**Background**

Contract packers run short campaigns of many carton types, and their staff still stack pallets by hand to above head height. They need a cobot palletizing cell: a six-axis arm on a lift, with its own base, control cabinet and roller infeed. It works two shifts a day among people, with operators who change often. It is a middle-priced product, and we expect to build 100 a year.

**Goals**

- Carry 25 kg at the tool flange, gripper included, at a reach of 1,900 mm, with a lift stroke of 450 mm.
- Handle cartons of 390 x 260 x 228 mm and up to 15 kg, at 6 a minute or more.
- Fill two pallets of 1,200 x 1,000 x 130 mm to 2,100 mm above the floor. Patterns vary, so a carton may have to pass over a finished stack with 50 mm of air.
- Keep at least two waiting cartons apart on the infeed, and reset its guides without tools.
- Let a fitter change an axis's drive electronics or brake on site without taking the arm apart.

**Constraints**

- Floor area with any guards: 3.7 x 3.7 m. Mass without pallets: under 700 kg.
- Supply: single-phase 230 V, 3.3 kW. Plant air comes in a 10 mm tube.
- The packing line delivers cartons at 620 mm above the floor.
- Tool face: ISO 9409-1-80-6-M8.
- Sealing: IP54, against carton dust and splashes.
- Safety: ISO 10218-2, with safety functions to PL d of ISO 13849-1.
- The maker is a machine builder with welding, painting, machining, sawing and sheet-metal work and an assembly hall. It buys castings, mouldings, forgings, extrusions, gears, circuit boards, drives and pneumatics from the usual suppliers.

The designer's answer:

## What the stack asks of the arm

**1. Pallets left and right, infeed between them.** The farthest carton centre lies 1,517 mm from the arm's turning axis. With both pallets side by side on one side it would lie at 1,689 mm. The wrist would then have to stand 1,682 mm from the shoulder for the lowest layer, and the links give 900 + 750 = 1,650 mm. Even with the upper arm 50 mm longer, as the reach demands, only 18 mm would be left, with the arm nearly straight.

**2. The lift keeps the arm from full stretch.** The cups hang 150 + 280 + 42 + 60 = 532 mm below the J4 axis. At the far carton, J4 can stand at most 998 mm above or below J2.

- Passing over a finished stack puts J4 at 2,100 + 50 + 228 + 532 = 2,910 mm, so J2 must be at 1,912 mm or higher.
- The lowest layer puts J4 at 890 mm, so J2 must be at 1,888 mm or lower.

The lift carries J2 from 1,675 to 2,125 mm. Both extremes then lie 785 mm from J2 in height, or 1,530 mm in a straight line. With the upper arm 50 mm longer the two limits become 1,831 and 1,969 mm. A fixed post at 1,900 mm would then do, but with 1,657 of 1,700 mm used.

**3. Radar instead of a fence.** A fence clear of the arm would be at least 2 x 1.9 = 3.8 m across, which breaks the floor limit. Four radars watch the area: two on the tips of the pallet rails and two low on the operator's end. The only start and reset buttons stand 2.6 m from J1, beyond the arm.

## Joints that hold 25 kg at full stretch

**4. Two sizes of large drive and one of small.** Each joint has a frameless 48 V motor, a hollow reducer and a spring brake on one axis, so the wiring can run through the middle, as it does at every joint but J2. Geared motors with solid shafts would leave the cables outside at every axis.

| Axis | Needed | Rated / peak | Brake at the output |
|---|---|---|---|
| J1 | acceleration only | 1,160 / 1,700 N m | 1,610 N m |
| J2 | payload 25 x 9.81 x 1.84 = 451 N m; about 1,100 with the links (estimate) | 1,160 / 1,700 | 1,610 |
| J3 | about 470 N m (estimate) | 520 / 900 | 805 |
| J4 | about 72 N m, tool plumb (estimate) | 87 / 217 | 180 |
| J5 | near zero plumb; payload at the flange, level: 25 x 9.81 x 0.15 = 37 N m | 87 / 217 | 180 |
| J6 | acceleration only, tool plumb | 87 / 217 | 180 |
| Lift | about 220 kg x 9.81 = 2.2 kN | 2.6 / 7.5 kN | 10 N m on the screw: 6.3 kN |

The estimates for J2 to J4 count the gripper on top of the 25 kg. J2's rating is 9 N m x 161 x 0.8. Twelve M8 screws at about 30 kN on a 112 mm circle hold 12 x 30,000 x 0.15 x 0.056 = 3,000 N m by friction, above J2's peak. The reducers' main bearings still have to be confirmed for tilting moment with their supplier.

**5. Cast housings, bonded tubes.** The eight housings are sand-cast A356. At 100 a year a die for each would not pay, and milling hollow drums from solid wastes most of the block. The two long links have 6061 tubes between their housings, 140 x 5 and 130 x 4 mm. J2's peak puts about 25 MPa in the larger one (1,700 N m / 69,100 mm³).

Welding would soften the tubes and pull the machined seats out of line. Instead, each tube is bonded over 50 mm spigots while a jig holds the seats parallel, and six pins at each end are a second load path. The same peak gives 2.6 MPa of shear in the upper arm's bond.

**6. A forearm that folds past the upper arm.** The inner row of cartons needs a tightly bent elbow. The two links run 160 mm apart, which leaves 160 - 70 - 65 = 25 mm between the tubes.

## A lift that holds if its belt breaks

**7. Ball screw and two profile rails.** A 750 W servo drives a 25 x 10 screw through a 2 to 1 belt: 2.4 x 2 x 2π / 0.010 = 3.0 kN before losses. Four blocks, 352 mm apart in height, take the arm's 1,100 N m as about 1.6 kN each.

A belt can break, so a second brake sits on the screw itself. A scale on the column feeds a speed monitor that trips both brakes. A switching edge under the table guards the gap to the cabinet roof.

**8. A base of box tube.** A 40 mm slab in place of the side beams, cross beams and deck would weigh 0.8 x 1.13 x 0.04 x 7,850 = 284 kg and bring the cell to about 760 kg. As built, with tubes of 100 x 120 x 4 mm and a 4 mm deck, these pieces weigh about 74 kg. Floor anchors hold the rail tips and the rear.

## Gripping and feeding cartons

**9. Vacuum from plant air.** An ejector rides on the lift table, and a 35 mm hose runs along the arm. The gripper is an extruded chamber of 390 x 250 mm with 24 cups of 66 N, or 1,580 N against a carton's 147 N. The surplus covers leaking board. Vacuum stays on in a safety stop.

**10. Infeed in three zones.** Each zone has one motor roller, which drives its neighbours by round belts. At 76 mm pitch a 260 mm carton always rests on at least three rollers. Star knobs clamp the guides.

## Wiring through six turning joints

**11. One bus from board to board.** Power, brake supply and CAN run through the hollow shafts. Between shoulder and upper arm they pass through a short outside conduit with swivel elbows. The vacuum hose hangs in a loop for J1's swing.

## Making

- Base, mast, column and table: S235, sawn or laser-cut. The lift's seats are ground after welding, since welding distorts them.
- Cabinet and vacuum box: laser-cut and folded DC01.
- Housings: sand-cast with one core each, then machined at every port and painted.
- Motor housings, shafts, caps and tool flange: turned. The D-shaped wrist caps are milled.
- Infeed frame: laser-cut, folded and sawn S235. Its carton guides are sawn stainless steel.
- Bought: motors, reducers, brakes, encoders, rails, screw, servo, rollers, switchgear, cups and sensors.

## Assembly and service

1. Weld the base, then fit feet and pallet rails.
2. Bolt on the mast, then fit rails, column, screw and servo.
3. Fit the switchgear in the cabinet, lower it over the lift, then fit doors and covers.
4. Fit the lift table on its dowels, then the vacuum box and lamps.
5. Bond and pin the two long links in their jig.
6. Build J1's drive into the arm foot on the bench, then join the arm outward from there.
7. Fit caps, gripper and hose, then set up the infeed.

The lift's belt and brake are changed through the cabinet doors, once the pallet beside them is cleared. Next to a full pallet the doors open only about 20°.

## Check against the brief

- **25 kg:** to be tested. By the estimates above, J2, J3 and J4 stay within their ratings while the tool hangs plumb. With the tool tilted, J4 may need 96 N m with the load's centre at the flange, and more with a carton below it, which is over its rating; I accept this because palletizing keeps the tool plumb.
- **Reach 1,900 mm:** missed at full load. The flange centre gets to 1,902 mm only with the wrist tilted, where 25 kg can exceed J4's rating. With the tool plumb it is 1,851 mm, 49 mm short, yet every carton place is covered. The upper arm tube must grow by 50 mm, and J2's load be worked out again.
- **Stroke 450 mm:** met, with 8 mm of overrun at each end.
- **Stack 2,100 mm, passing over it:** met in reach, 1,530 of 1,650 mm used. The arm's paths between two tall stacks are to be tested.
- **15 kg carton:** met by estimate, as the gripper weighs about 6 kg.
- **6 a minute:** to be tested. A full lift stroke takes 3 s each way, out of 10 s.
- **Two cartons apart:** missed when cartons arrive unevenly. The three zones stop separately, but only the end stop has a carton sensor, so the other two zones run by time. Time cannot show a late carton, so both need a sensor.
- **Guides without tools:** met, with hand knobs.
- **Drive and brake service:** met at the lift, through the cabinet doors, and at J2, J3, J4 and J6, from under their caps. Missed at J1, where the arm must come off the table, and at J5, where the wrist head must come off. Foot and knuckle need covered openings, whose loss of stiffness is to be worked out.
- **Floor area:** met by the equipment, 3.29 x 3.35 m. The radars' fields reach beyond it and, like the fence, past 3.7 m. Does the buyer count watched floor?
- **Mass:** about 550 kg estimated, to be weighed.
- **3.3 kW:** to be tested, but missed in short peaks. These may reach 4.2 kW, under the breaker's 230 x 20 = 4.6 kW. The motion controller must cap arm and lift together, which may slow the cycle.
- **Air tube and tool face:** tube met, face missed: a tool needs an open middle, as the nose of the flange's socket stands 3.5 mm out of the face. The flange must be thicker, so that the socket can sit below the pilot bore.
- **Infeed height:** met. It stands at 617 mm, and the feet make up the 3 mm.
- **IP54:** to be tested on the arm. Missed on the cabinet, where the column passes the roof with a 5 mm gap all round and the bed plate has an open bay under the lift's brake and a 6 mm gap round its edge, and on the vacuum box, which has open exhaust slots. Deck, column and vacuum box also have open grommets round their cables. The column needs a lip seal shaped round its scale, the bay a cover underneath, clear of the brake as it drops off its screw, the bed plate's edge a sealing strip, the ejector a piped exhaust and the cables grommets that seal.
- **Safety:** the radars, switching edge and speed monitor are PL d types. Stopping distances and the whole cell are to be validated.
- **Price level:** not costed.

## A cabinet that still lets splashes in

The model that follows has none of these changes yet. Its release waits for all of them, and above all for the cabinet's seals, since splashes can reach 230 V.

design.py (build123d, millimetres) builds the pieces and their assembly, and ends with product, the parts list, where each made piece names the folder of its shop programs. Its other words: bodies: what moves as one, the first standing still; joins: how the copies of a body hold; joints: a tree, each at 0 in the pose drawn; stops: copies that meet at the end of a range; couples: gears, screws, belts and cables; cables: drawn only; order: each copy with the way it comes from, and how far; show: about six seconds of the product at work; stands: false if it is held, hung or bolted down; mounted: what a wall, door or bench holds; yearly: how many are made in a year; spec: the ratings, loads, sizes and flows of such a product; drives: what moves each axis; tools: tool points with their payload; unit: two parts of one bought reducer or screw; tolerances: datums, sizes and fits that matter, by piece. Part 1 of 6:

FILE: design.py
"""Carton palletizing cell: a six-axis arm for 25 kg at 1,900 mm on a 450 mm lift, with its base, cabinet and infeed."""
import functools
import math
from types import SimpleNamespace as Sizes

from build123d import *


ARM_Y, TABLE_Z, J2_Z = -30, 1180, 1675
UPPER_ARM, FOREARM, WRIST_REACH, FLANGE_DROP = 900, 750, 190, 150
UPPER_OFFSET, FORE_OFFSET, WRIST_OFFSET = 215, 160, 144  # sideways, each from the link before; the forearm steps back to the shoulder's side, and folds past the upper arm
Q1, Q2, Q3, Q6 = -48, 32, 111, 16
Q4 = 90 - Q2 - Q3  # the tool hangs plumb
STROKE, PAYLOAD = 450, 25

# Arm: housings
SEAM, PILOT, COLLAR_T, WALL, WRIST_WALL, LIP = 2, 3, 12, 7, 6, 14
FOOT_D, FOOT_T, FOOT_PCD, FOOT_R, FOOT_NECK_R = 330, 18, 296, 131, 118
FOOT_PINS, FOOT_PIN, BASE_SOCKET_AT, EARTH_SCREW_AT = (22.5, 202.5), (10, 24), (67.5, 70), (190, 287)  # angles, and heights over the table
SPOT_D, SPOT_DEPTH = 36, 3  # the flat that the base socket seals on
FLUTE_ANGLES, FLUTE_D, FLUTE_DEPTH, FLUTE_TOP = range(30, 360, 90), 40, 3, 215  # shallow flutes that run out up the foot
SHOULDER_R, SHOULDER_DROP, SHOULDER_CAP_Z, SHOULDER_RIM_Z = 119, 142, -126, 123
ROOT_R, ROOT_BACK_Z, ROOT_REACH, ROOT_COLLAR_R = 117, 72, 150, 86
ELBOW_R, ELBOW_CAP_Z, ELBOW_RIM_Z, ELBOW_REACH, ELBOW_COLLAR_R = 97, -114, 84, 150, 79
FORE_R, FORE_BACK_Z, FORE_REACH, FORE_COLLAR_R = 97, 66, 150, 70
WRIST_R, WRIST_NOSE, WRIST_CORNER, WRIST_CAP_Z, WRIST_RIM_Z, WRIST_NECK = 70, 94, 24, -100, 72, 96
KNUCKLE_R, KNUCKLE_BACK_Z, KNUCKLE_REACH, NECK_R = 68, 70, 109, 63
HEAD_CAP_Z, HEAD_RIM_Z, HEAD_STEP_Z = -72, 124, 62
UPPER_TUBE_D, UPPER_TUBE_T, FORE_TUBE_D, FORE_TUBE_T, CONDUIT_X, TUBE_SCREW_AT = 140, 5, 130, 4, 275, (247, 24)
SPIGOT_L, SPIGOT_WALL, BOND_LINE, LINK_PIN, LINK_PINS = 50, 8, 0.2, (6, 12), range(0, 360, 60)  # each tube is bonded with epoxy over its castings' spigots, and pinned
SADDLE_D, SADDLE_BORE, SADDLE_T, SADDLE_H = 54, 26, 4, 10  # the flat seat of the conduit's elbow on the upper arm
FOOT_H = J2_Z - SHOULDER_DROP - SEAM - TABLE_Z
ROOT_FACE_Z = SHOULDER_RIM_Z + SEAM - UPPER_OFFSET
FORE_FACE_Z = ELBOW_RIM_Z + SEAM - FORE_OFFSET
KNUCKLE_FACE_Z = WRIST_RIM_Z + SEAM - WRIST_OFFSET
HEAD_NECK = WRIST_REACH - KNUCKLE_REACH - SEAM
UPPER_TUBE_L = UPPER_ARM - ROOT_REACH - ELBOW_REACH
FORE_TUBE_L = FOREARM - FORE_REACH - WRIST_NECK
UPPER_BORE, FORE_BORE = UPPER_TUBE_D - 2 * UPPER_TUBE_T, FORE_TUBE_D - 2 * FORE_TUBE_T
# Necks: place along the link, centre along the joint's axis, half width, half depth
ROOT_NECK = [(20, -9, 98, 66), (70, -7, 94, 69), (110, -3, 86, 76), (142, 0, 80, 80)]
ELBOW_NECK = [(-142, 0, 75, 75), (-112, 0, 76, 72), (-70, 0, 78, 67), (-25, 0, 78, 62)]
FORE_NECK = [(20, -4, 70, 54), (65, -4, 68, 56), (105, -3, 66, 61), (142, 0, 67, 67)]
SEAL_LIP = 2.4  # free height of the seals in the seams

# Caps: radius, height, edge radius, radius of the spigot and of the screws
SHOULDER_CAP = Sizes(r=116, h=20, edge=6, spigot=101, screws=108)
ELBOW_CAP = Sizes(r=95, h=18, edge=6, spigot=80, screws=87)
SMALL_CAP = Sizes(r=66, h=12, edge=4, spigot=52, screws=59)
WRIST_CAP = Sizes(h=28, edge=6, inset=2, screws=[(-44, 44), (-44, -44), (78, 57), (78, -57)])
CAP_WALL, CAP_SEAT, CAP_SPIGOT, GASKET, GASKET_SET = 2.5, 7, 4, 1, 0.8

# Joint drives. z = 0 is the reducer's flange seat, the output looks up; "back" sizes run from the reducer's rear face.
BIG_TAIL = Sizes(pilot=3, input=11, stack=13, stack_l=25, coil=7, wall=47, end=62, screw=5, screw_l=70, hub_screw=4, hub_screw_l=35,
                 bearing=(45, 68, 12), spring=(50.5, 0.7, 1.5), shaft=44, flats=42, shaft_bore=35, brake_d=116, brake_l=20, brake_r=51, brake_screw=4, brake_screw_l=30,
                 ring_d=65, pole_pairs=64, chip_r=28.7, post_r=64, post_l=30, board_d=138, lead_d=9, lead=8, notch_r=50, plug_r=54, plug=(20, 14, 20), motor_plug=(30, 11, 20), motor_plug_r=52,
                 brake_plug_at=(58, 257), pin_hole=3, tube_bearing=(30, 37, 4), tube_seat=32, tube_collar=34.5, tube_bore=25, way=30, name="Arm")
WRIST_TAIL = Sizes(pilot=2.5, input=6, stack=10, stack_l=18, coil=5, wall=35, end=44, screw=3, screw_l=50, hub_screw=3, hub_screw_l=30,
                   bearing=(25, 37, 7), spring=(27, 0.4, 1), shaft=24, flats=22, shaft_bore=16, brake_d=70, brake_l=14, brake_r=29, brake_screw=3, brake_screw_l=20,
                   ring_d=35, pole_pairs=32, chip_r=13.5, post_r=40, post_l=25, board_d=88, lead_d=6, lead=4, notch_r=29, plug_r=36, plug=(13, 10, 17), motor_plug=(17, 7, 17), motor_plug_r=32,
                   brake_plug_at=(24, 216), pin_hole=1.8, tube_bearing=(12, 18, 4), tube_seat=15, tube_collar=17.5, tube_bore=10, way=15, name="Wrist")
LARGE = Sizes(name="Size 50", flange_d=214, flange_t=16, pcd=195, screw=8, screw_l=35, pin=(6, 16), body_d=172, depth=48, out_z=36, out_d=148, out_pcd=112, bore=58,
              input_d=80, input_pcd=69, seat_t=20, floor=15, hole=80, stator_d=150, gap_d=116, rotor_bore=98, slots=36, poles=42, lead_r=63, tail=BIG_TAIL, ratio=161, washer=5, brake=("Arm", 10))
MEDIUM = Sizes(name="Size 40", flange_d=175, flange_t=14, pcd=158, screw=6, screw_l=30, pin=(5, 12), body_d=140, depth=40, out_z=30, out_d=118, out_pcd=88, bore=46,
               input_d=66, input_pcd=57, seat_t=16, floor=13, hole=62, stator_d=115, gap_d=87, rotor_bore=72, slots=24, poles=28, lead_r=50, tail=BIG_TAIL, ratio=161, washer=5, brake=("Elbow", 5))
SMALL = Sizes(name="Size 25", flange_d=115, flange_t=9, pcd=102, screw=4, screw_l=16, pin=(3, 10), body_d=90, depth=27.5, out_z=21, out_d=76, out_pcd=60, bore=26,
              input_d=40, input_pcd=33, seat_t=11, floor=9, hole=42, stator_d=70, gap_d=51, rotor_bore=40, slots=18, poles=20, lead_r=29, tail=WRIST_TAIL, ratio=120, washer=0, brake=("Wrist", 1.5))
BOLTS, AIR_GAP, BOARD_T, PLATE_POST, PLATE_T, PILOT_PLAY = 12, 0.6, 1.6, 15, 1.5, 0.02
POST_ANGLES, BRAKE_ANGLES, MOTOR_ANGLES, LEAD_ANGLE = (90, 210, 330), (30, 150, 270), (45, 135, 225, 305), 120  # the motor's uneven screws let it go on one way only
PIN_ANGLE, PIN_PLAY = 45, 0.1  # one dowel clocks each flange of a reducer
PIN_GRIP, PIN_ROOM = 0.02, 1  # the output's dowel is pressed into the link, reamed that much under, and slips into the reducer with room at its tip
BUS_IN, BUS_OUT, WRIST_OUT, BRAKE_PLUG = 120, 203, 175, (7, 6, 12)  # plugs on the board: their angles, and the small one's size
RING_GAP, RING_FACE, RING_HUB, RING_WALL, RING_SCREW = 1.4, 1.6, 6, 5, (3, 4)  # encoder rings: from the board, the disc with the tracks, the hub and its set screw
SPRING_SET = 0.2  # how far the tail bearing's spring is squeezed
TUBE_COLLAR_T, TUBE_SEAT_DEPTH = 2, 4.2  # the wire tube's collar on the reducer's output, and the seat of its bearing in the rotor shaft's end
SINK_WALL, SINK_FLOOR, SINK_GAP, SINK_SLOT, SINK_NOTCH, SINK_BORE, SINK_POST_HOLE = 10, 3, 2.5, 12, 5.5, 68, 7  # the heat sink under the boards of J1 to J3; filler closes the gap
FILLER_ANGLES, FILLER_ARC, FILLER_R = (17, 264), 85, (36, 59)  # where the filler lies on the board: under the three half bridges and their shunts

# Tool flange, ISO 9409-1-80-6-M8, and gripper
ISO_PCD, ISO_PILOT, ISO_PIN, ISO_PIN_DEPTH, TOOL_D = 80, 50, 8, 10, 128
STEM_D, STEM_T, STEM_L, STEM_FLANGE_D, STEM_FLANGE_T, STEM_SPIGOT, STEM_BORE, HUB_D = 75, 3, 252, 104, 14, 28, 52, 84
PAD_L, PAD_W, PAD_H, PAD_WALL, PAD_RIB, PAD_END = 390, 250, 42, 3, 6, 8
PAD_WEBS = (-64, 0, 64)
PAD_PORTS = (-118, *PAD_WEBS, 118)
PAD_Z = STEM_L + 2 * STEM_FLANGE_T
CUP_D, CUP_H, G14 = 50, 60, 13.157
CUP_ROWS = (-96, -32, 32, 96)
CUPS = [(x, y) for x in range(-160, 161, 64) for y in CUP_ROWS]
HOSE_ANGLE, HOSE_R, SWITCH_AT = 45, 69, (100, -42)  # the hose's fitting stands 6 clear of the hub, beyond its weld
LEAD_WAY, LEAD_Z, LEAD_HOLE, LEAD_BORE = 60, 9, 5, 18  # the way of the vacuum switch's lead: angle, height and size of the hole in the gripper's hub, and the bore for its socket in the tool flange
HOSE_D, STRAP_W, STRAP_T = 35, 30, 3
CONDUIT_D, FITTING_H, FITTING_FLOOR = 28, 24, 6  # a hose or conduit goes into its fitting down to the floor

# Base
BEAM_W, BEAM_H, BEAM_T, BEAM_Z = 100, 120, 4, 68
BEAM_Y, BEAM_L, BASE_X, BASE_REAR = -590, 1570, 400, 590
BASE_FRONT, BASE_TOP = BEAM_Y + BEAM_W / 2, BEAM_Z + BEAM_H / 2
CROSS_BEAMS = (-150, 152, BASE_REAR - BEAM_W / 2)
DECK_T, BED_W, BED_Y, BED_T = 4, 360, (-300, 270), 15
LAND = 0.5  # what is ground off the seats of the lift, after welding
DECK_Z, BED_Z = BASE_TOP + DECK_T, BASE_TOP + BED_T - LAND
BASE_FEET, BASE_PAD, BASE_PAD_Z, FOOT_WAY = [(x, y) for x in (-250, 250) for y in (-490, 440)], 100, 60, 36
LUG_T = BEAM_Z - BEAM_H / 2
RAIL, RAIL_SLOT, RAIL_IN, RAIL_OUT, RAIL_SCREWS = 90, 22.5, 630, 1645, (660, 750)
RAIL_Y = BASE_FRONT - BEAM_T - RAIL / 2
DECK_WAY = (120, -430)  # for the radars' leads
BRACKET_X, BRACKET_W, BRACKET_T, RADAR_H = 1595, 100, 4, 74

# Lift
COLUMN, COLUMN_T, COLUMN_Z, NUT_PLATE_T, HEAD_PLATE_T = 160, 6, 305, 12, 15
CARRIAGE_W, CARRIAGE_T, OVERRUN = 300, 12, 8
RAIL_LAND_X, BLOCK_LAND_X = 102, 89  # inner edges of the seats of rails and blocks
GUIDE_X, GUIDE_H, GUIDE_Z, GUIDE_L, BLOCKS_Z, BLOCK_HOLES = 115, 40, 170, 920, (228, 580), 35
GUIDE_HOLES = [40 + 60 * k for k in range(15)]
MAST_W, MAST_D, MAST_T, MAST_FOOT_T, MAST_TOP, MAST_CAP_T = 300, 100, 8, 15, 1100, 8
CARRIAGE_Y = ARM_Y + COLUMN / 2
MAST_Y = CARRIAGE_Y + CARRIAGE_T + GUIDE_H - 2 * LAND
MAST_Z = BED_Z + MAST_FOOT_T - LAND
MAST_L = MAST_TOP - MAST_Z
MAST_SCREWS = [(x, y) for x in (-155, -95, 95, 155) for y in (MAST_Y - 24, MAST_Y + MAST_D + 30)]
BUFFERS, BUFFER_D, BUFFER_H, BUFFER_LUG = [(x, CARRIAGE_Y + 2 * CARRIAGE_T) for x in (-42, 42)], 40, 20, (44, 28, 12)
CARRIAGE_Z = (MAST_Z + BUFFER_H + OVERRUN, MAST_TOP - BUFFER_H - OVERRUN - STROKE)
LIMITS_Z = (CARRIAGE_Z[0] - 3, CARRIAGE_Z[1] + STROKE + 3)  # the switches lie between the stroke's ends and the buffers
DRIVE_POST_L, DRIVE_T, PULLEY_D = 50, 12, (75.3, 37.1)
DRIVE_Z = BED_Z + DRIVE_POST_L
BELT_Z = DRIVE_Z - 17
LIFT_BRAKE = Sizes(shaft=15, flats=12, brake_d=116, brake_l=17, brake_r=51, brake_screw=5, post_l=30)
SCALE_W, SCALE_T, SCALE_Z = 10, 1.5, (CARRIAGE_Z[1] + 6, MAST_TOP + 14)  # magnetic scale on the column's back
READER, READER_GAP, READER_SCREWS = (36, 25, 12), 1, (-12, 12)  # its read head hangs under the mast's cap
READER_Y = CARRIAGE_Y + SCALE_T + READER_GAP + READER[1] / 2
BELT_SPAN, BELT_SET = 196.6, 3  # for a belt of 575; the motor slides that far each way
DRIVE_POSTS = [(x, y) for x in (-58, 58) for y in (ARM_Y + 48, ARM_Y - 245)]
SCREW_END, SERVO_END, KEY_L = (15, 5), (19, 6), 16  # shaft ends and their keys, DIN 6885
SERVO_PCD, SUPPORT_PCD, NUT_PCD, SCREW_TOP = 90, 70, 60, 850
LOOP_Y, LOOP_Z, SHELF_T, SHELF_REACH, LOOP_POST = (-390, -165), 480, 4, 55, 30  # the conduit's fixed and moving end
TABLE_W, TABLE_Y, TABLE_PLATE, SKIRT_H, SKIRT_T, TABLE_R = 334, (-372, 382), 15, 30, 3, 20
TABLE_T, EDGE_W, EDGE_H = TABLE_PLATE - LAND, 12, 40  # the rubber edge under the skirt is a switch
HEAD_SCREWS, HEAD_PINS, TRUNK_R = [(x, y) for x in (-56, 0, 56) for y in (-56, 0, 56) if x or y], [(-28, -56), (28, 56)], 180
SKIRT_SCREWS = [(s * TABLE_W / 2, y, s * 90) for s in (-1, 1) for y in (-290, -140, 5, 150, 300)] + [(x, TABLE_Y[0], 0) for x in (-130, 0, 130)]

# Cabinet
CAB_X, CAB_Y, CAB_TOP, CAB_T, CAB_RETURN, FRAME_T = 212, (-550, 545), 1115, 2, 35, 3
CAB_MID, CAB_L, CAB_Z = sum(CAB_Y) / 2, CAB_Y[1] - CAB_Y[0], DECK_Z + FRAME_T
CAB_H = CAB_TOP - CAB_T - CAB_Z
CAB_SCREWS = [(x, y) for x in (-150, 150) for y in (-505, 470)]
DOOR_W, DOOR_H, DOOR_Z, DOORS_Y, PANEL_R, RIM_W, RIM_T = 470, 910, 595, (-274, 246), 28, 16, 3
FOAM_W, FOAM_T, FOAM_SET = 8, 7, 5  # seals of doors and covers, free and squeezed
PANEL_OUT = RIM_W + FOAM_SET
LATCH_X, LATCH_Z, LATCH_BACK, HINGE_Z, LOCK_AT, DOOR_LAP, DOOR_SWING = 185, 343, 25.1, 330, (-195, 400), 21, (70, 70)
COVER_W, COVER_H, COVER_SCREWS = 384, 900, [(x, z) for x in (-162, 162) for z in (-406, 406)]
GLANDS, REGULATOR_Z = [(43 * k, -365) for k in range(-2, 3)], (-190, -267)
SCREEN_AT, STOP_AT, ISOLATOR_AT, RELEASE_AT, FAN_AT = (0, 270), (0, 100), (0, -10), (-85, -10), (0, -270)  # nothing on this cover starts the arm or resets a stop
REAR_RADARS, RADAR_GLAND = [(x, -385) for x in (-70, 70)], (0, -385)  # aimed left and right, they watch the operator's end and the aisle behind both pallets
OUTLET_AT, FILTER_HOLE = (0, 980), 125  # the outlet is on the far wall
SCREEN_SCREWS, FAN_SCREWS = [(x, y) for x in (-137, 137) for y in (-80, 80)], [(x, y) for x in (-69, 69) for y in (-55, 55)]
GEAR_X, GEAR_Y, GEAR_Z, GEAR_W, GEAR_H, GEAR_T = 187.5, -283, 690, 390, 650, 2.5
GEAR_SCREWS, DIN_ROWS, DIN_L = [(y, z) for y in (-175, 175) for z in (-305, 305)], (225, 15, -215), 370
WALL_RAIL_AT, DIN_HOLES = (325, 720), (-170, 170)  # a fourth rail, on the far wall behind the rear door
BOX_W, BOX_Y, BOX_H, BOX_T, BOX_FRAME_T, BOX_HOSE, BOX_GLAND = 206, (-363, -247), 240, 2, 4, (62, -318), (-335, 42)
BOX_SCREWS, LID_SCREWS = [(x, y) for x in (-84, 84) for y in (-335, -275)], [(x, z) for x in (-92, 0, 92) for z in (14, 120, 226) if x or z != 120]
LAMP_Y, LAMP_Z, LAMP_BAR, LAMPS_X, LAMP_POSTS = 360, 1220, (-255, 35), (-235, 15), (-145, -20)
LAMP_GLAND_X, LAMP_KEY_HOLE = -95, 14

# Infeed
FEED_Y, FEED_L, FEED_X, FEED_Z, FEED_H, FEED_FLANGE, FEED_T = -690, 2000, 252, 520, 100, 38, 3
FEED_MID, FEED_OUT, FEED_TOP = FEED_Y - FEED_L / 2, FEED_X + FEED_FLANGE, FEED_Z + FEED_H
ROLLER_D, ROLLER_Z, ROLLERS = 50, 592, [76 * k - 950 for k in range(26)]
RACK_T, AXLE_D, AXLE_FLATS = 5, 12, 10
ZONES, DRIVEN, GROOVES_X, GROOVE_D, ROUND_BELT = (range(9), range(9, 17), range(17, 26)), (4, 13, 21), (-218, -198), 38, 4  # round belts link each zone's rollers to its motor roller
BELT_STRETCH, STIFFENER_HOLES = 0.06, (-25, 25)
STATION_AT, STATION_SCREWS, STATION_H, STATION_BUTTONS = (290, -2590), [(-13, -85), (-13, 85)], 58, (-45, 0, 45)  # the cell's only start and reset, and a stop, beyond the arm's reach
LEGS_Y, LEG_W, LEG_D, LEG_Z, LEG_HEAD, LEG_PAD_T, LEG_TOP_T = (-750, -1575, -2630), 52, 30, 100, 124, 15, 6
TIE, TIES_Z, STIFFENERS_Y, BOND_X = 30, ((142, 495), (222, 350, 495), (222, 350, 495)), (-1835, -2215), -35  # the top ties
LEG_SLOTS, LEG_BOLTS = [200 + 36 * k for k in range(7)], (272, 386)
STAY_D, STAY_Z, STAYS_Y = 16, 556, [y - d for y in STIFFENERS_Y for d in (18, 38)]
WEB_SCREWS, DUCT_SCREWS_Y = [(-1015, 536), (-1280, 536), (-1535, 560)], (-850, -1650)
POSTS_Y, POST_X, POST_D, POST_L, ROD_Z = (-822, -1495), 335, 22, 225, 725
GUIDES_X, GUIDE_RAIL_Y, GUIDE_RAIL_L, GUIDE_CAP_L, DUCT_L, CRADLE_Y, CRADLE_Z = (-220, 65), -1235, 850, 35, 890, -2160, 365

# What the cell works on, and the plant's own line
PALLET, PALLET_X, PALLET_Y, CARTON = (1200, 1000, 130), 1015, -34, (390, 260, 228)
LINE_AT, LINE_TURN, LINE_L, LINE_PITCH, LINE_W, LINE_Z, LINE_STANDS = (-1660, 1235), 2.7, 7600, 95, 690, 635, (0, 915, 1610, 2680, 3730, 4700, 5750, 6860)

HOOD_T, STIFFENER_T, CRADLE_D, CRADLE_T, HOOP_SEAM = 2, 4, 30, 2, (60, 0.6)

# Fasteners: clearance hole, pitch, head diameter and key of ISO 4762; head of ISO 7380
CLEAR = {3: 3.4, 4: 4.5, 5: 5.5, 6: 6.6, 8: 9, 10: 11, 12: 13.5}
PITCH = {3: 0.5, 4: 0.7, 5: 0.8, 6: 1, 8: 1.25, 10: 1.5, 12: 1.75, 16: 2}
CAP_HEAD = {3: (5.5, 2.5), 4: (7, 3), 5: (8.5, 4), 6: (10, 5), 8: (13, 6), 10: (16, 8), 12: (18, 10)}
BUTTON_HEAD = {3: (5.7, 1.65, 2), 4: (7.6, 2.2, 2.5), 5: (9.5, 2.75, 3), 6: (10.5, 3.3, 4), 8: (14, 4.4, 5), 10: (17.5, 5.5, 6)}

UP, DOWN = (Align.CENTER, Align.CENTER, Align.MIN), (Align.CENTER, Align.CENTER, Align.MAX)
FLIP = Rot(180, 0, 0)


# Sketches and features that many pieces share

def polar(radius, angles):
    """Points on a circle, at the angles given, or so many evenly spaced."""
    angles = [360 * k / angles for k in range(angles)] if isinstance(angles, int) else angles
    return [(radius * math.cos(math.radians(a)), radius * math.sin(math.radians(a))) for a in angles]


def mirrored(points):
    return [(x, -y) for x, y in points]


def outline(corners, plane=Plane.XZ):
    """A closed sketch through (u, v) corners; a third number rounds the corner, or chamfers it if negative."""
    with BuildSketch() as sketch:
        with BuildLine():
            Polyline([c[:2] for c in corners], close=True)
        make_face()
        for u, v, size in (c for c in corners if len(c) == 3):
            corner = sketch.vertices().sort_by_distance((u, v, 0))[0]
            fillet(corner, size) if size > 0 else chamfer(corner, -size)
    return plane * sketch.sketch.face()


def folded(path, thickness, plane):
    """The section of a folded sheet; the path runs clockwise along the middle of the metal, and bends have an inside radius of one thickness."""
    with BuildLine() as middle:
        FilletPolyline(path, radius=1.5 * thickness)
    left, right = (middle.wire().offset_2d(thickness / 2, side=side, closed=False) for side in (Side.LEFT, Side.RIGHT))
    ends = [Edge.make_line(left @ k, min(right @ 0, right @ 1, key=lambda p: (p - left @ k).length)) for k in (0, 1)]
    return plane * Face(Wire([*left.edges(), *right.edges(), *ends]))


def bore(diameter, depth, points=((0, 0),), z=0):
    """Holes from height z downward."""
    with Locations([(x, y, z) for x, y in points]):
        Cylinder(diameter / 2, depth, align=DOWN, mode=Mode.SUBTRACT)


def boss(diameter, height, points=((0, 0),), z=0):
    """Round pads from height z upward."""
    with Locations([(x, y, z) for x, y in points]):
        Cylinder(diameter / 2, height, align=UP)


def plate(width, length, thickness, corner, centre=(0, 0), z=0, mode=Mode.ADD):
    """A rectangle with round corners from height z upward."""
    with BuildSketch() as sketch:
        RectangleRounded(width, length, corner)
    extrude(Pos(*centre, z) * sketch.sketch, thickness, mode=mode)


def box_tube(width, height, wall, length):
    """Rectangular tube along X, centred."""
    with BuildSketch(Plane.YZ) as section:
        RectangleRounded(width, height, 2 * wall)
        RectangleRounded(width - 2 * wall, height - 2 * wall, wall, mode=Mode.SUBTRACT)
    extrude(section.sketch, length / 2, both=True)


def top(z, x=0, y=0):
    return Pos(x, y, z)


def bottom(z, x=0, y=0):
    return Pos(x, y, z) * FLIP


def ahead(x, y=0, z=0):
    return Pos(x, y, z) * Rot(0, 90, 0)


def behind(x, y=0, z=0):
    return Pos(x, y, z) * Rot(0, -90, 0)


def front(y, x=0, z=0):
    return Pos(x, y, z) * Rot(90, 0, 0)


def rear(y, x=0, z=0):
    return Pos(x, y, z) * Rot(-90, 0, 0)


# Arm castings. Each is a skin less a room, with machined ports: z is its drum's axis, x runs along the link, the mould parts at y = 0.

def rim(size):
    """How far a housing's rim stands over the reducer's seat."""
    return size.out_z - PILOT - SEAM


def seat_back(size):
    return rim(size) + size.seat_t


def floor_top(size):
    return PILOT + size.floor


def spot_r(size):
    """Radius of the faced ring under the output screws."""
    return size.out_pcd / 2 + size.screw + (1.5 if size.washer else 0.5)


def cut_drive_seat(size):
    bore(size.flange_d + 2, rim(size))
    bore(size.body_d, seat_back(size) + 1)
    with Locations((0, 0, -rim(size))):
        Cone(size.body_d / 2 - 1, size.body_d / 2 + 0.5, 1.5, align=DOWN, mode=Mode.SUBTRACT)
    bore(size.screw, size.seat_t + 1, polar(size.pcd / 2, BOLTS), -rim(size))
    bore(size.pin[0], size.pin[1] / 2, polar(size.pcd / 2, [PIN_ANGLE]), -rim(size))


def cut_output_mount(size):
    bore(size.out_d, PILOT)
    Cone(size.out_d / 2 - 1, size.out_d / 2 + 0.5, 1.5, align=DOWN, mode=Mode.SUBTRACT)
    bore(size.hole, floor_top(size))
    bore(2 * spot_r(size), 4, z=-floor_top(size))
    bore(CLEAR[size.screw], floor_top(size), polar(size.out_pcd / 2, BOLTS))
    bore(size.pin[0] - PIN_GRIP, size.pin[1] / 2, polar(size.out_pcd / 2, [-PIN_ANGLE]), -PILOT)


def key_hole(size):
    return CAP_HEAD[size.screw][0] + 1


def cut_key_holes(size):
    """The output screws go straight in through these; they are plugged afterwards."""
    bore(key_hole(size), 40, polar(size.out_pcd / 2, BOLTS))


def cap_screws(cap):
    return cap.screws if cap is WRIST_CAP else polar(cap.screws, 4)


def cut_cap_seat(cap):
    if cap is not WRIST_CAP:
        bore(2 * cap.spigot, LIP + 1)
    bore(4, LIP - 2, cap_screws(cap))


def spigot_r(tube_bore):
    """Radius of the spigot that a link's tube slips over, and of the cored way through it."""
    return tube_bore / 2 - BOND_LINE, tube_bore / 2 - SPIGOT_WALL


def pin_places(radius, z):
    """Round a tube or a spigot, looking outward."""
    return [Rot(0, 0, angle) * ahead(radius, 0, z) for angle in LINK_PINS]


def cut_tube_spigot(tube_bore):
    """The tube's end stops on z = 0."""
    outer, inner = spigot_r(tube_bore)
    boss(2 * outer, SPIGOT_L - 1.5)
    with Locations((0, 0, SPIGOT_L)):
        Cone(outer, outer - 1.5, 1.5, align=DOWN)
    bore(2 * inner, SPIGOT_L, z=SPIGOT_L)
    with Locations(pin_places(outer, SPIGOT_L / 2)):
        bore(LINK_PIN[0], SPIGOT_WALL + 1)


def throat(collar_r, tube_bore, face_x):
    """The room narrows through the collar to the spigot's bore."""
    revolve(about_x([(face_x - math.copysign(COLLAR_T, face_x), collar_r), (face_x, spigot_r(tube_bore)[1])]), Axis.X)


def cut_ports(ports):
    for place, cut, size in ports:
        with Locations(place):
            cut(size)


def neck(rows, wall=0):
    """Oval sections for a loft along X."""
    ovals = [[(x, (half_y - wall) * u, z + (half_z - wall) * v) for v, u in polar(1, 16)] for x, z, half_y, half_z in rows]
    return [Face(Wire([Edge.make_spline(points, periodic=True, parameters=list(range(17)))])) for points in ovals]


def about_x(corners):
    """Half section (x, radius) of a round neck, for a revolve about X."""
    return outline([(corners[0][0], 0), *corners, (corners[-1][0], 0)], Plane.XY)


def about_z(corners):
    """Half section (radius, z) of a drum, for a revolve about Z."""
    return outline([(0, corners[0][1]), *corners, (0, corners[-1][1])])


def blend(part, radius):
    """Rounds the line where the last feature meets the drum."""
    fillet(part.edges(Select.NEW), radius)


def pocket_section(inset=0, z=0):
    """The wrist housings' D shape, which makes room for the wiring beside the drive."""
    r, nose = WRIST_R - inset, WRIST_NOSE - inset
    with BuildSketch() as sketch:
        with BuildLine():
            ThreePointArc((0, r), (-r, 0), (0, -r))
            Line((0, -r), (nose - 4, -r))
            ThreePointArc((nose - 4, -r), (nose, 0), (nose - 4, r))
            Line((nose - 4, r), (0, r))
        make_face()
        fillet(sketch.vertices().group_by(Axis.X)[-1], max(WRIST_CORNER - inset, 8))
    return Pos(0, 0, z) * sketch.sketch.face()


FOOT_PORTS = [(top(FOOT_H), cut_drive_seat, LARGE)]
SHOULDER_PORTS = [(top(SHOULDER_RIM_Z), cut_drive_seat, LARGE), (bottom(SHOULDER_CAP_Z), cut_cap_seat, SHOULDER_CAP), (behind(-SHOULDER_DROP), cut_output_mount, LARGE),
                  (ahead(SHOULDER_R), cut_key_holes, LARGE)]
ROOT_PORTS = [(bottom(ROOT_FACE_Z), cut_output_mount, LARGE), (top(ROOT_BACK_Z), cut_cap_seat, ELBOW_CAP), (ahead(ROOT_REACH), cut_tube_spigot, UPPER_BORE)]
ELBOW_PORTS = [(top(ELBOW_RIM_Z), cut_drive_seat, MEDIUM), (bottom(ELBOW_CAP_Z), cut_cap_seat, ELBOW_CAP), (behind(-ELBOW_REACH), cut_tube_spigot, UPPER_BORE)]
FORE_PORTS = [(bottom(FORE_FACE_Z), cut_output_mount, MEDIUM), (top(FORE_BACK_Z), cut_cap_seat, ELBOW_CAP), (ahead(FORE_REACH), cut_tube_spigot, FORE_BORE)]
WRIST_PORTS = [(top(WRIST_RIM_Z), cut_drive_seat, SMALL), (bottom(WRIST_CAP_Z), cut_cap_seat, WRIST_CAP), (behind(-WRIST_NECK), cut_tube_spigot, FORE_BORE)]
KNUCKLE_PORTS = [(ahead(KNUCKLE_REACH) * Rot(0, 0, 180), cut_drive_seat, SMALL), (top(KNUCKLE_BACK_Z), cut_cap_seat, SMALL_CAP), (bottom(KNUCKLE_FACE_Z), cut_output_mount, SMALL)]
HEAD_PORTS = [(top(HEAD_RIM_Z), cut_drive_seat, SMALL), (bottom(HEAD_CAP_Z), cut_cap_seat, WRIST_CAP), (behind(-HEAD_NECK), cut_output_mount, SMALL),
              (ahead(WRIST_NOSE), cut_key_holes, SMALL)]


def on_foot(angle, height):
    """A place on the foot's cone, square to its skin; x looks down."""
    slope = (FOOT_R - FOOT_NECK_R) / (FOOT_H - FOOT_T)
    return Rot(0, 0, angle) * Pos(FOOT_R - slope * (height - FOOT_T), 0, height) * Rot(0, 90 - math.degrees(math.atan(slope)), 0)


@functools.cache
def foot_skin():
    with BuildPart() as skin:
        revolve(about_z([(FOOT_D / 2, 0), (FOOT_D / 2 - 0.5, FOOT_T), (FOOT_R, FOOT_T, 4), (FOOT_NECK_R, FOOT_H)]))
        for angle in FLUTE_ANGLES:
            low, high = on_foot(angle, FOOT_T + 10) * top(FLUTE_D / 2 - FLUTE_DEPTH), on_foot(angle, FLUTE_TOP) * top(FLUTE_D / 2)
            with Locations(Plane(low.position, z_dir=high.position - low.position)):
                Cylinder(FLUTE_D / 2, FLUTE_TOP, align=UP, mode=Mode.SUBTRACT)
    return skin.part


@functools.cache
def foot_room():
    under = FOOT_H - seat_back(LARGE)
    with BuildPart() as room:
        revolve(about_z([(FOOT_R - WALL - 4, 0), (FOOT_NECK_R - WALL + 1.5, under, 6)]))
    return room.part


def make_arm_foot():
    with BuildPart() as foot:
        add(foot_skin())
        add(foot_room(), mode=Mode.SUBTRACT)
        cut_ports(FOOT_PORTS)
        bore(CLEAR[12], FOOT_T, polar(FOOT_PCD / 2, 8), FOOT_T)
        bore(FOOT_PIN[0] + PIN_PLAY, FOOT_T, polar(FOOT_PCD / 2, FOOT_PINS), FOOT_T)
        for at, thread in ((BASE_SOCKET_AT, 25), (EARTH_SCREW_AT, 5)):
            with Locations(on_foot(*at)):
                bore(thread, 16, z=1)
        with Locations(on_foot(*BASE_SOCKET_AT)):
            bore(SPOT_D, SPOT_DEPTH + 1, z=1)
    return foot.part


@functools.cache
def shoulder_skin():
    with BuildPart() as skin:
        revolve(about_z([(SHOULDER_R - 2, SHOULDER_CAP_Z), (SHOULDER_R, SHOULDER_CAP_Z + 10), (SHOULDER_R, SHOULDER_RIM_Z)]))
        revolve(about_x([(-SHOULDER_DROP, FOOT_NECK_R - 1), (0, FOOT_NECK_R - 10)]), Axis.X)
        blend(skin, 5)
    return skin.part


@functools.cache
def shoulder_room():
    under = SHOULDER_RIM_Z - seat_back(LARGE)
    with BuildPart() as room:
        revolve(about_x([(-SHOULDER_DROP + floor_top(LARGE) + 2, FOOT_NECK_R - WALL - 3, 8), (0, FOOT_NECK_R - WALL - 10)]), Axis.X)
        boss_room = about_z([(SHOULDER_R + 12, under), (SHOULDER_R + 12, SHOULDER_RIM_Z)])
        revolve(boss_room, mode=Mode.SUBTRACT)
        revolve(about_z([(SHOULDER_CAP.spigot - 4, SHOULDER_CAP_Z + LIP), (SHOULDER_R - WALL, SHOULDER_CAP_Z + LIP + 12), (SHOULDER_R - WALL, under, 6)]))
    return room.part


@functools.cache
def root_skin():
    with BuildPart() as skin:
        revolve(about_z([(ROOT_R, ROOT_FACE_Z), (ROOT_R, ROOT_BACK_Z, 20)]))
        loft(neck(ROOT_NECK))
        blend(skin, 8)
        revolve(about_x([(ROOT_REACH - 20, ROOT_COLLAR_R - 12), (ROOT_REACH - 12, ROOT_COLLAR_R), (ROOT_REACH, ROOT_COLLAR_R)]), Axis.X)
    return skin.part


@functools.cache
def root_room():
    with BuildPart() as room:
        loft(neck([(x, z + 3, y, depth - 3) for x, z, y, depth in ROOT_NECK[:2]] + [ROOT_NECK[2], (ROOT_REACH - COLLAR_T, 0, 72, 72)], WALL))
        throat(64.5, UPPER_BORE, ROOT_REACH)
        revolve(about_z([(ROOT_R - WALL, ROOT_FACE_Z + floor_top(LARGE) + 2, 6), (ROOT_R - WALL, ROOT_BACK_Z - LIP, 12)]))
    return room.part


@functools.cache
def elbow_skin():
    with BuildPart() as skin:
        revolve(about_z([(ELBOW_R - 1, ELBOW_CAP_Z), (ELBOW_R, ELBOW_CAP_Z + 8), (ELBOW_R, ELBOW_RIM_Z)]))
        loft(neck(ELBOW_NECK))
        blend(skin, 5)
        revolve(about_x([(-ELBOW_REACH, ELBOW_COLLAR_R), (-ELBOW_REACH + 12, ELBOW_COLLAR_R), (-ELBOW_REACH + 20, ELBOW_COLLAR_R - 12)]), Axis.X)
    return skin.part


@functools.cache
def elbow_room():
    under = ELBOW_RIM_Z - seat_back(MEDIUM)
    with BuildPart() as room:
        loft(neck([(-ELBOW_REACH + COLLAR_T, 0, 71, 71), *[(x, z, y, depth - 1) for x, z, y, depth in ELBOW_NECK[1:]]], WALL))
        throat(63.5, UPPER_BORE, -ELBOW_REACH)
        revolve(about_z([(ELBOW_R - 4, under), (ELBOW_R + 6, ELBOW_RIM_Z)]), mode=Mode.SUBTRACT)
        revolve(about_z([(ELBOW_CAP.spigot - 4, ELBOW_CAP_Z + LIP), (ELBOW_R - WALL, ELBOW_CAP_Z + LIP + 10), (ELBOW_R - WALL, under, 6)]))
    return room.part


@functools.cache
def fore_skin():
    with BuildPart() as skin:
        revolve(about_z([(FORE_R, FORE_FACE_Z), (FORE_R, FORE_BACK_Z)]))
        loft(neck(FORE_NECK))
        blend(skin, 4)
        revolve(about_x([(FORE_REACH - 20, FORE_COLLAR_R - 9), (FORE_REACH - 12, FORE_COLLAR_R), (FORE_REACH, FORE_COLLAR_R)]), Axis.X)
    return skin.part


@functools.cache
def fore_room():
    with BuildPart() as room:
        loft(neck([(20, -1, 68, 50), (65, -1, 67, 52), (105, -2, 65, 58), (FORE_REACH - COLLAR_T, 0, 65, 65)], WALL))
        throat(57.5, FORE_BORE, FORE_REACH)
        revolve(about_z([(FORE_R - WALL, FORE_FACE_Z + floor_top(MEDIUM) + 2, 6), (FORE_R - WALL, FORE_BACK_Z - LIP, 6)]))
    return room.part


def wrist_drum(cap_z, step_z, rim_z):
    """The D-shaped part under the cap, and the round part over the reducer."""
    extrude(pocket_section(z=cap_z), rim_z - cap_z, dir=(0, 0, 1))
    revolve(about_z([(130, cap_z), (130, step_z - 10), (WRIST_R + 1, step_z + 4), (WRIST_R - 3, rim_z)]), mode=Mode.INTERSECT)


def wrist_hollow(cap_z, step_z, rim_z):
    with BuildPart() as room:
        extrude(pocket_section(WRIST_WALL, cap_z), rim_z - cap_z, dir=(0, 0, 1))
        revolve(about_z([(130, cap_z - 1), (130, step_z - 18), (WRIST_R - WRIST_WALL - 1, step_z - 3), (WRIST_R - WRIST_WALL - 2, rim_z - seat_back(SMALL))]), mode=Mode.INTERSECT)
        bore(17, LIP + 4, WRIST_CAP.screws, cap_z + LIP + 3)  # bosses for the cap's screws
    return room.part


@functools.cache
def wrist_skin():
    with BuildPart() as skin:
        wrist_drum(WRIST_CAP_Z, WRIST_RIM_Z - 42, WRIST_RIM_Z)
        revolve(about_x([(-WRIST_NECK, FORE_COLLAR_R), (-WRIST_NECK + 16, FORE_COLLAR_R), (-50, FORE_COLLAR_R - 5), (0, FORE_COLLAR_R - 12)]), Axis.X)
    return skin.part


@functools.cache
def wrist_room():
    with BuildPart() as room:
        revolve(about_x([(-WRIST_NECK, spigot_r(FORE_BORE)[1]), (-WRIST_NECK + COLLAR_T, 59), (-50, 58), (0, 51)]), Axis.X)
        revolve(about_z([(90, WRIST_RIM_Z - seat_back(SMALL)), (100, WRIST_RIM_Z)]), mode=Mode.SUBTRACT)
        add(wrist_hollow(WRIST_CAP_Z, WRIST_RIM_Z - 42, WRIST_RIM_Z))
    return room.part


@functools.cache
def knuckle_skin():
    with BuildPart() as skin:
        revolve(about_z([(KNUCKLE_R, KNUCKLE_FACE_Z), (KNUCKLE_R, KNUCKLE_BACK_Z)]))
        revolve(about_x([(0, NECK_R), (KNUCKLE_REACH, NECK_R + 1)]), Axis.X)
        blend(skin, 4)
    return skin.part


@functools.cache
def knuckle_room():
    with BuildPart() as room:
        revolve(about_z([(KNUCKLE_R - WRIST_WALL, KNUCKLE_FACE_Z + floor_top(SMALL) + 2, 4), (KNUCKLE_R - WRIST_WALL, KNUCKLE_BACK_Z - LIP, 4)]))
        revolve(about_x([(0, NECK_R - 8), (KNUCKLE_REACH - seat_back(SMALL), NECK_R - 7)]), Axis.X)
    return room.part


@functools.cache
def head_skin():
    with BuildPart() as skin:
        wrist_drum(HEAD_CAP_Z, HEAD_STEP_Z, HEAD_RIM_Z)
        revolve(about_x([(-HEAD_NECK, NECK_R + 1), (0, NECK_R - 1)]), Axis.X)
        blend(skin, 4)
    return skin.part


@functools.cache
def head_room():
    with BuildPart() as room:
        add(wrist_hollow(HEAD_CAP_Z, HEAD_STEP_Z, HEAD_RIM_Z))
        revolve(about_x([(-HEAD_NECK + floor_top(SMALL) + 2, NECK_R - 10, 4), (0, NECK_R - 12)]), Axis.X)
    return room.part


def housing(skin, room, ports):
    with BuildPart() as casting:
        add(skin)
        add(room, mode=Mode.SUBTRACT)
        cut_ports(ports)
    return casting.part


def make_shoulder_housing():
    return housing(shoulder_skin(), shoulder_room(), SHOULDER_PORTS)


def make_upper_arm_root():
    return housing(root_skin(), root_room(), ROOT_PORTS)


def make_elbow_housing():
    return housing(elbow_skin(), elbow_room(), ELBOW_PORTS)


def make_forearm_root():
    return housing(fore_skin(), fore_room(), FORE_PORTS)


def make_wrist_housing():
    return housing(wrist_skin(), wrist_room(), WRIST_PORTS)


def make_wrist_knuckle():
    return housing(knuckle_skin(), knuckle_room(), KNUCKLE_PORTS)


def make_wrist_head():
    return housing(head_skin(), head_room(), HEAD_PORTS)


def round_tube(diameter, wall, length):
    """Round tube from z = 0 upward."""
    boss(diameter, length)
    bore(diameter - 2 * wall, length, z=length)


def link_pins(diameter, length):
    return [place for z in (SPIGOT_L / 2, length - SPIGOT_L / 2) for place in pin_places(diameter / 2, z)]


def link_tube(diameter, wall, length):
    round_tube(diameter, wall, length)
    with Locations(link_pins(diameter, length)):
        bore(LINK_PIN[0], wall + 1)


def make_upper_arm_tube():
    with BuildPart() as tube:
        link_tube(UPPER_TUBE_D, UPPER_TUBE_T, UPPER_TUBE_L)
        with Locations(ahead(UPPER_TUBE_D / 2, z=CONDUIT_X - ROOT_REACH)):
            bore(25, 12)  # M25 x 1.5 for the conduit's elbow
        with Locations(Rot(0, 0, TUBE_SCREW_AT[1]) * ahead(UPPER_TUBE_D / 2, z=TUBE_SCREW_AT[0] - ROOT_REACH)):
            bore(5, 12)
    return tube.part


def make_forearm_tube():
    with BuildPart() as tube:
        link_tube(FORE_TUBE_D, FORE_TUBE_T, FORE_TUBE_L)
    return tube.part


SADDLE_COVE_R = UPPER_TUBE_D / 2 + 0.1


def saddle_blank():
    with BuildPart() as blank:
        revolve(outline([(SADDLE_BORE / 2, 0, -0.5), (SADDLE_D / 2, 0, -0.5), (SADDLE_D / 2, -SADDLE_H), (SADDLE_BORE / 2, -SADDLE_H)]))
    return blank.part


def make_conduit_saddle():
    """Bonded to the upper arm's tube, which runs along X; the elbow's collar seals on z = 0."""
    with BuildPart() as saddle:
        add(saddle_blank())
        with Locations(ahead(0, 0, -SADDLE_T - UPPER_TUBE_D / 2)):
            Cylinder(SADDLE_COVE_R, SADDLE_D + 2, mode=Mode.SUBTRACT)
    return saddle.part


def make_pressure_ring(size):
    """Spreads the output screws' clamping force, which would sink their heads into the casting."""
    with BuildPart() as ring:
        round_tube(2 * spot_r(size) - 1, 2 * size.screw + 3, size.washer)
        bore(CLEAR[size.screw], size.washer, polar(size.out_pcd / 2, BOLTS), size.washer)
    return ring.part


def make_size_50_pressure_ring():
    return make_pressure_ring(LARGE)


def make_size_40_pressure_ring():
    return make_pressure_ring(MEDIUM)


def sunk_screws(points, size, seat, height):
    """Counterbored holes through a piece of that height, with the heads' seats at z = seat."""
    bore(CLEAR[size], height + 5, points, height)
    bore(CAP_HEAD[size][0] + 1, height - seat, points, height)


def round_cap(cap):
    inner = cap.spigot - CAP_WALL
    revolve(outline([(0, cap.h), (cap.r, cap.h, cap.edge), (cap.r, 0), (cap.spigot - 0.1, 0), (cap.spigot - 0.1, -CAP_SPIGOT, -0.5),
                     (inner, -CAP_SPIGOT), (inner, cap.h - CAP_WALL), (0, cap.h - CAP_WALL)]))
    sunk_screws(cap_screws(cap), 4, CAP_SEAT, cap.h)


def make_shoulder_cap():
    with BuildPart() as cap:
        round_cap(SHOULDER_CAP)
        bore(25.5, CAP_WALL, z=SHOULDER_CAP.h)
    return cap.part


def make_elbow_cap():
    with BuildPart() as cap:
        round_cap(ELBOW_CAP)
    return cap.part


def make_small_cap():
    with BuildPart() as cap:
        round_cap(SMALL_CAP)
    return cap.part


def make_wrist_cap():
    hollow = [(-60, 17, 14), (-15, 62, 14), (62, 62, 14), (86, 38, 14)]
    with BuildPart() as cap:
        extrude(pocket_section(WRIST_CAP.inset), WRIST_CAP.h, dir=(0, 0, 1))
        fillet(cap.edges().group_by(Axis.Z)[-1], WRIST_CAP.edge)
        extrude(outline(hollow + [(x, -y, r) for x, y, r in hollow[::-1]], Plane.XY), WRIST_CAP.h - 5, dir=(0, 0, 1), mode=Mode.SUBTRACT)
        sunk_screws(WRIST_CAP.screws, 4, CAP_SEAT, WRIST_CAP.h)
    return cap.part


def round_gasket(cap):
    with BuildPart() as gasket:
        round_tube(2 * cap.r, cap.r - cap.spigot - 0.2, GASKET)
        bore(CLEAR[4], GASKET, cap_screws(cap), GASKET)
    return gasket.part


def make_shoulder_gasket():
    return round_gasket(SHOULDER_CAP)


def make_elbow_gasket():
    return round_gasket(ELBOW_CAP)


def make_small_gasket():
    return round_gasket(SMALL_CAP)


def make_wrist_gasket():
    with BuildPart() as gasket:
        extrude(pocket_section(WRIST_CAP.inset), GASKET, dir=(0, 0, 1))
        extrude(pocket_section(WRIST_WALL + 1), GASKET, dir=(0, 0, 1), mode=Mode.SUBTRACT)
        boss(12, GASKET, WRIST_CAP.screws)
        bore(CLEAR[4], GASKET, WRIST_CAP.screws, GASKET)
    return gasket.part


def make_blanking_plug(hole, length=3.5):
    with BuildPart() as plug:
        revolve(about_z([(hole / 2 + 0.15, -length, -0.6), (hole / 2 + 0.15, 0)]))
    return plug.part


BASE_SOCKET = Sizes(barrel=25, barrel_l=14, collar=(34, 4), nose=23, nose_l=12, plug_d=32, plug_l=62)
TOOL_SOCKET = Sizes(barrel=LEAD_BORE + 0.06, barrel_l=10, collar=(LEAD_BORE + 4, 1.5), nose=8, nose_l=8, plug_d=11, plug_l=30)


def make_round_socket(size):
    """Its collar seats on z = 0, and the plug's nut screws onto its nose."""
    (collar, high), barrel = size.collar, size.barrel / 2
    with BuildPart() as case:
        revolve(about_z([(barrel, -size.barrel_l, -0.8), (barrel, 0), (collar / 2, 0), (collar / 2, high), (size.nose / 2, high), (size.nose / 2, high + size.nose_l, -0.5)]))
    return case.part

def make_round_plug(size, outlet_z=0):
    """An angled plug's cable leaves along +X at that height."""
    with BuildPart() as plug:
        revolve(about_z([(size.plug_d / 2, 0, -0.5), (size.plug_d / 2, size.plug_l, size.plug_d / 5)]))
        if outlet_z:
            with Locations(ahead(0, 0, outlet_z)):
                boss(22, size.plug_d)
        bore(size.nose, size.nose_l + 1, z=size.nose_l + 1)
    return plug.part


def make_seam_seal(radius):
    """Rubber face seal in the gap between two links; its lip runs on the next link."""
    with BuildPart() as seal:
        revolve(outline([(radius - 4, 0), (radius - 1, 0), (radius - 1, 1), (radius - 2, 1.2), (radius - 1.2, SEAL_LIP), (radius - 2, SEAL_LIP), (radius - 4, 1)]))
    return seal.part


def make_tool_flange():
    height = FLANGE_DROP - HEAD_RIM_Z - SEAM
    with BuildPart() as flange:
        revolve(outline([(SMALL.out_d / 2, 0, -0.5), (TOOL_D / 2, 0, -0.5), (TOOL_D / 2, 12, -1.5), (TOOL_D / 2 - 7, 12), (TOOL_D / 2 - 7, height, -1), (ISO_PILOT / 2, height, -0.5),
                         (ISO_PILOT / 2, height - 6), (LEAD_BORE / 2, height - 6), (LEAD_BORE / 2, PILOT), (SMALL.out_d / 2, PILOT)]))
        bore(CLEAR[4], height, polar(SMALL.out_pcd / 2, BOLTS), height)
        bore(7.6, height - floor_top(SMALL), polar(SMALL.out_pcd / 2, BOLTS), height)
        bore(SMALL.pin[0] - PIN_GRIP, height, polar(SMALL.out_pcd / 2, [PIN_ANGLE]), height)
        bore(8, 18, polar(ISO_PCD / 2, range(30, 360, 60)), height)
        bore(ISO_PIN, ISO_PIN_DEPTH, polar(ISO_PCD / 2, (0,)), height)
    return flange.part


# Joint drives

def back(size, distance):
    """Height of a place that far behind the reducer's rear face."""
    return -size.depth - distance


def board_back(tail):
    return tail.end + tail.post_l


def motor_pcd(size):
    return (size.body_d + size.stator_d) / 2


def make_reducer_housing(size):
    shaft, pilot = size.input_d / 2 - 2, size.body_d / 2 - PILOT_PLAY
    with BuildPart() as case:
        revolve(outline([(shaft + 0.4, back(size, size.tail.pilot)), (size.stator_d / 2, back(size, size.tail.pilot), -0.5), (size.stator_d / 2, -size.depth), (pilot, -size.depth, -0.8),
                         (pilot, 0), (size.flange_d / 2, 0), (size.flange_d / 2, size.flange_t), (size.body_d / 2, size.flange_t), (size.body_d / 2, rim(size), -0.8),
                         (size.out_d / 2 + 0.4, rim(size)), (size.out_d / 2 + 0.4, 2), (shaft + 0.4, 2)]))
        bore(CLEAR[size.screw], size.flange_t, polar(size.pcd / 2, BOLTS), size.flange_t)
        bore(size.pin[0] + 2 * PIN_PLAY, size.flange_t, polar(size.pcd / 2, [PIN_ANGLE]), size.flange_t)
        bore(size.tail.screw, 11, polar(motor_pcd(size) / 2, MOTOR_ANGLES), 11 - size.depth)
    return case.part


def output_thread(size):
    return size.screw_l - size.washer - size.floor + 2


def make_reducer_output(size):
    shaft, tube = size.input_d / 2 - 2, size.tail.tube_seat / 2 + 0.02
    with BuildPart() as output:
        revolve(outline([(shaft + 0.4, 2.3), (size.out_d / 2 - PILOT_PLAY, 2.3), (size.out_d / 2 - PILOT_PLAY, size.out_z, -0.5), (tube, size.out_z), (tube, 8), (shaft + 0.4, 8)]))
        bore(size.screw, output_thread(size), polar(size.out_pcd / 2, BOLTS), size.out_z)
        bore(size.pin[0] + PIN_PLAY, size.pin[1] / 2 + PIN_ROOM, polar(size.out_pcd / 2, [PIN_ANGLE]), size.out_z)
    return output.part


def make_reducer_input(size):
    shaft, end, collar = size.input_d / 2 - 2, back(size, size.tail.input), back(size, size.tail.pilot + 0.3)
    with BuildPart() as cam:
        revolve(outline([(size.bore / 2, end), (size.input_d / 2 - 0.01, end, -0.5), (size.input_d / 2 - 0.01, collar), (shaft, collar), (shaft, 7.7), (size.bore / 2, 7.7)]))
        bore(size.tail.hub_screw, 7.5, polar(size.input_pcd / 2, 4), end + 7.5)
    return cam.part


def make_stator(size):
    tail, outer, inner = size.tail, size.stator_d / 2, size.gap_d / 2
    high, low = back(size, tail.stack), back(size, tail.stack + tail.stack_l)
    with BuildPart() as stator:
        revolve(outline([(outer, low), (outer, high), (outer - 3, high), (outer - 3, high + tail.coil, -1.5), (inner + 1.3, high + tail.coil, -1.5), (inner + 1.3, high), (inner, high),
                         (inner, low), (inner + 1.3, low), (inner + 1.3, low - tail.coil, -1.5), (outer - 3, low - tail.coil, -1.5), (outer - 3, low)]))
        with Locations((0, 0, high + tail.coil), (0, 0, low - tail.coil)):
            with PolarLocations((outer + inner) / 2, size.slots):
                Box(outer - inner, 1.2, tail.coil * 1.5, mode=Mode.SUBTRACT)  # between the coils
    return stator.part


def make_rotor(size):
    tail, outer = size.tail, size.gap_d / 2 - AIR_GAP
    with BuildPart() as rotor:
        with Locations((0, 0, back(size, tail.stack + tail.stack_l + 2))):
            round_tube(2 * outer, outer - size.rotor_bore / 2, tail.stack_l + 4)
            with PolarLocations(outer, size.poles):
                Box(5, 0.6, tail.stack_l + 4, align=UP, mode=Mode.SUBTRACT)  # between the magnets
    return rotor.part


def motor_housing(size):
    """The tail bearing's outer ring slides in its seat, against a spring."""
    tail, outer, seat = size.tail, size.body_d / 2 - 0.25, size.stator_d / 2 + 0.025
    ledge, wall, end = back(size, tail.stack + tail.stack_l), back(size, tail.wall), back(size, tail.end)
    ring, lip, mouth = tail.bearing[1] / 2 + 0.01, wall - tail.bearing[2] - tail.spring[2], tail.spring[0] / 2 - 0.75
    with BuildPart() as case:
        revolve(outline([(seat, -size.depth, -0.5), (outer, -size.depth, -0.5), (outer, end, -1), (mouth, end), (mouth, lip), (ring, lip), (ring, wall, -0.5),
                         (seat - 2, wall), (seat - 2, ledge), (seat, ledge)]))
        bore(CLEAR[tail.screw], tail.end, polar(motor_pcd(size) / 2, MOTOR_ANGLES), -size.depth)
        bore(tail.brake_screw, tail.end - tail.wall, polar(tail.brake_r, BRAKE_ANGLES), wall)
        bore(tail.lead_d, tail.end - tail.wall, polar(size.lead_r, [LEAD_ANGLE]), wall)
        bore(3, 10, polar(tail.post_r, POST_ANGLES), end + 10)
        if tail is BIG_TAIL:
            bore(tail.brake_screw, 10, polar(tail.post_r, BRAKE_ANGLES), end + 10)  # for the heat sink
    return case.part


def shaft_end(tail):
    return board_back(tail) - RING_GAP - RING_FACE


def flats_l(tail):
    return shaft_end(tail) - tail.end - 1.5


def cut_flats(tail, length, z):
    """Two flats, square to X, from a shaft's end at z upward."""
    with Locations([(s * (tail.flats / 2 + 2), 0, z) for s in (-1, 1)]):
        Box(4, tail.shaft, length, align=UP, mode=Mode.SUBTRACT)
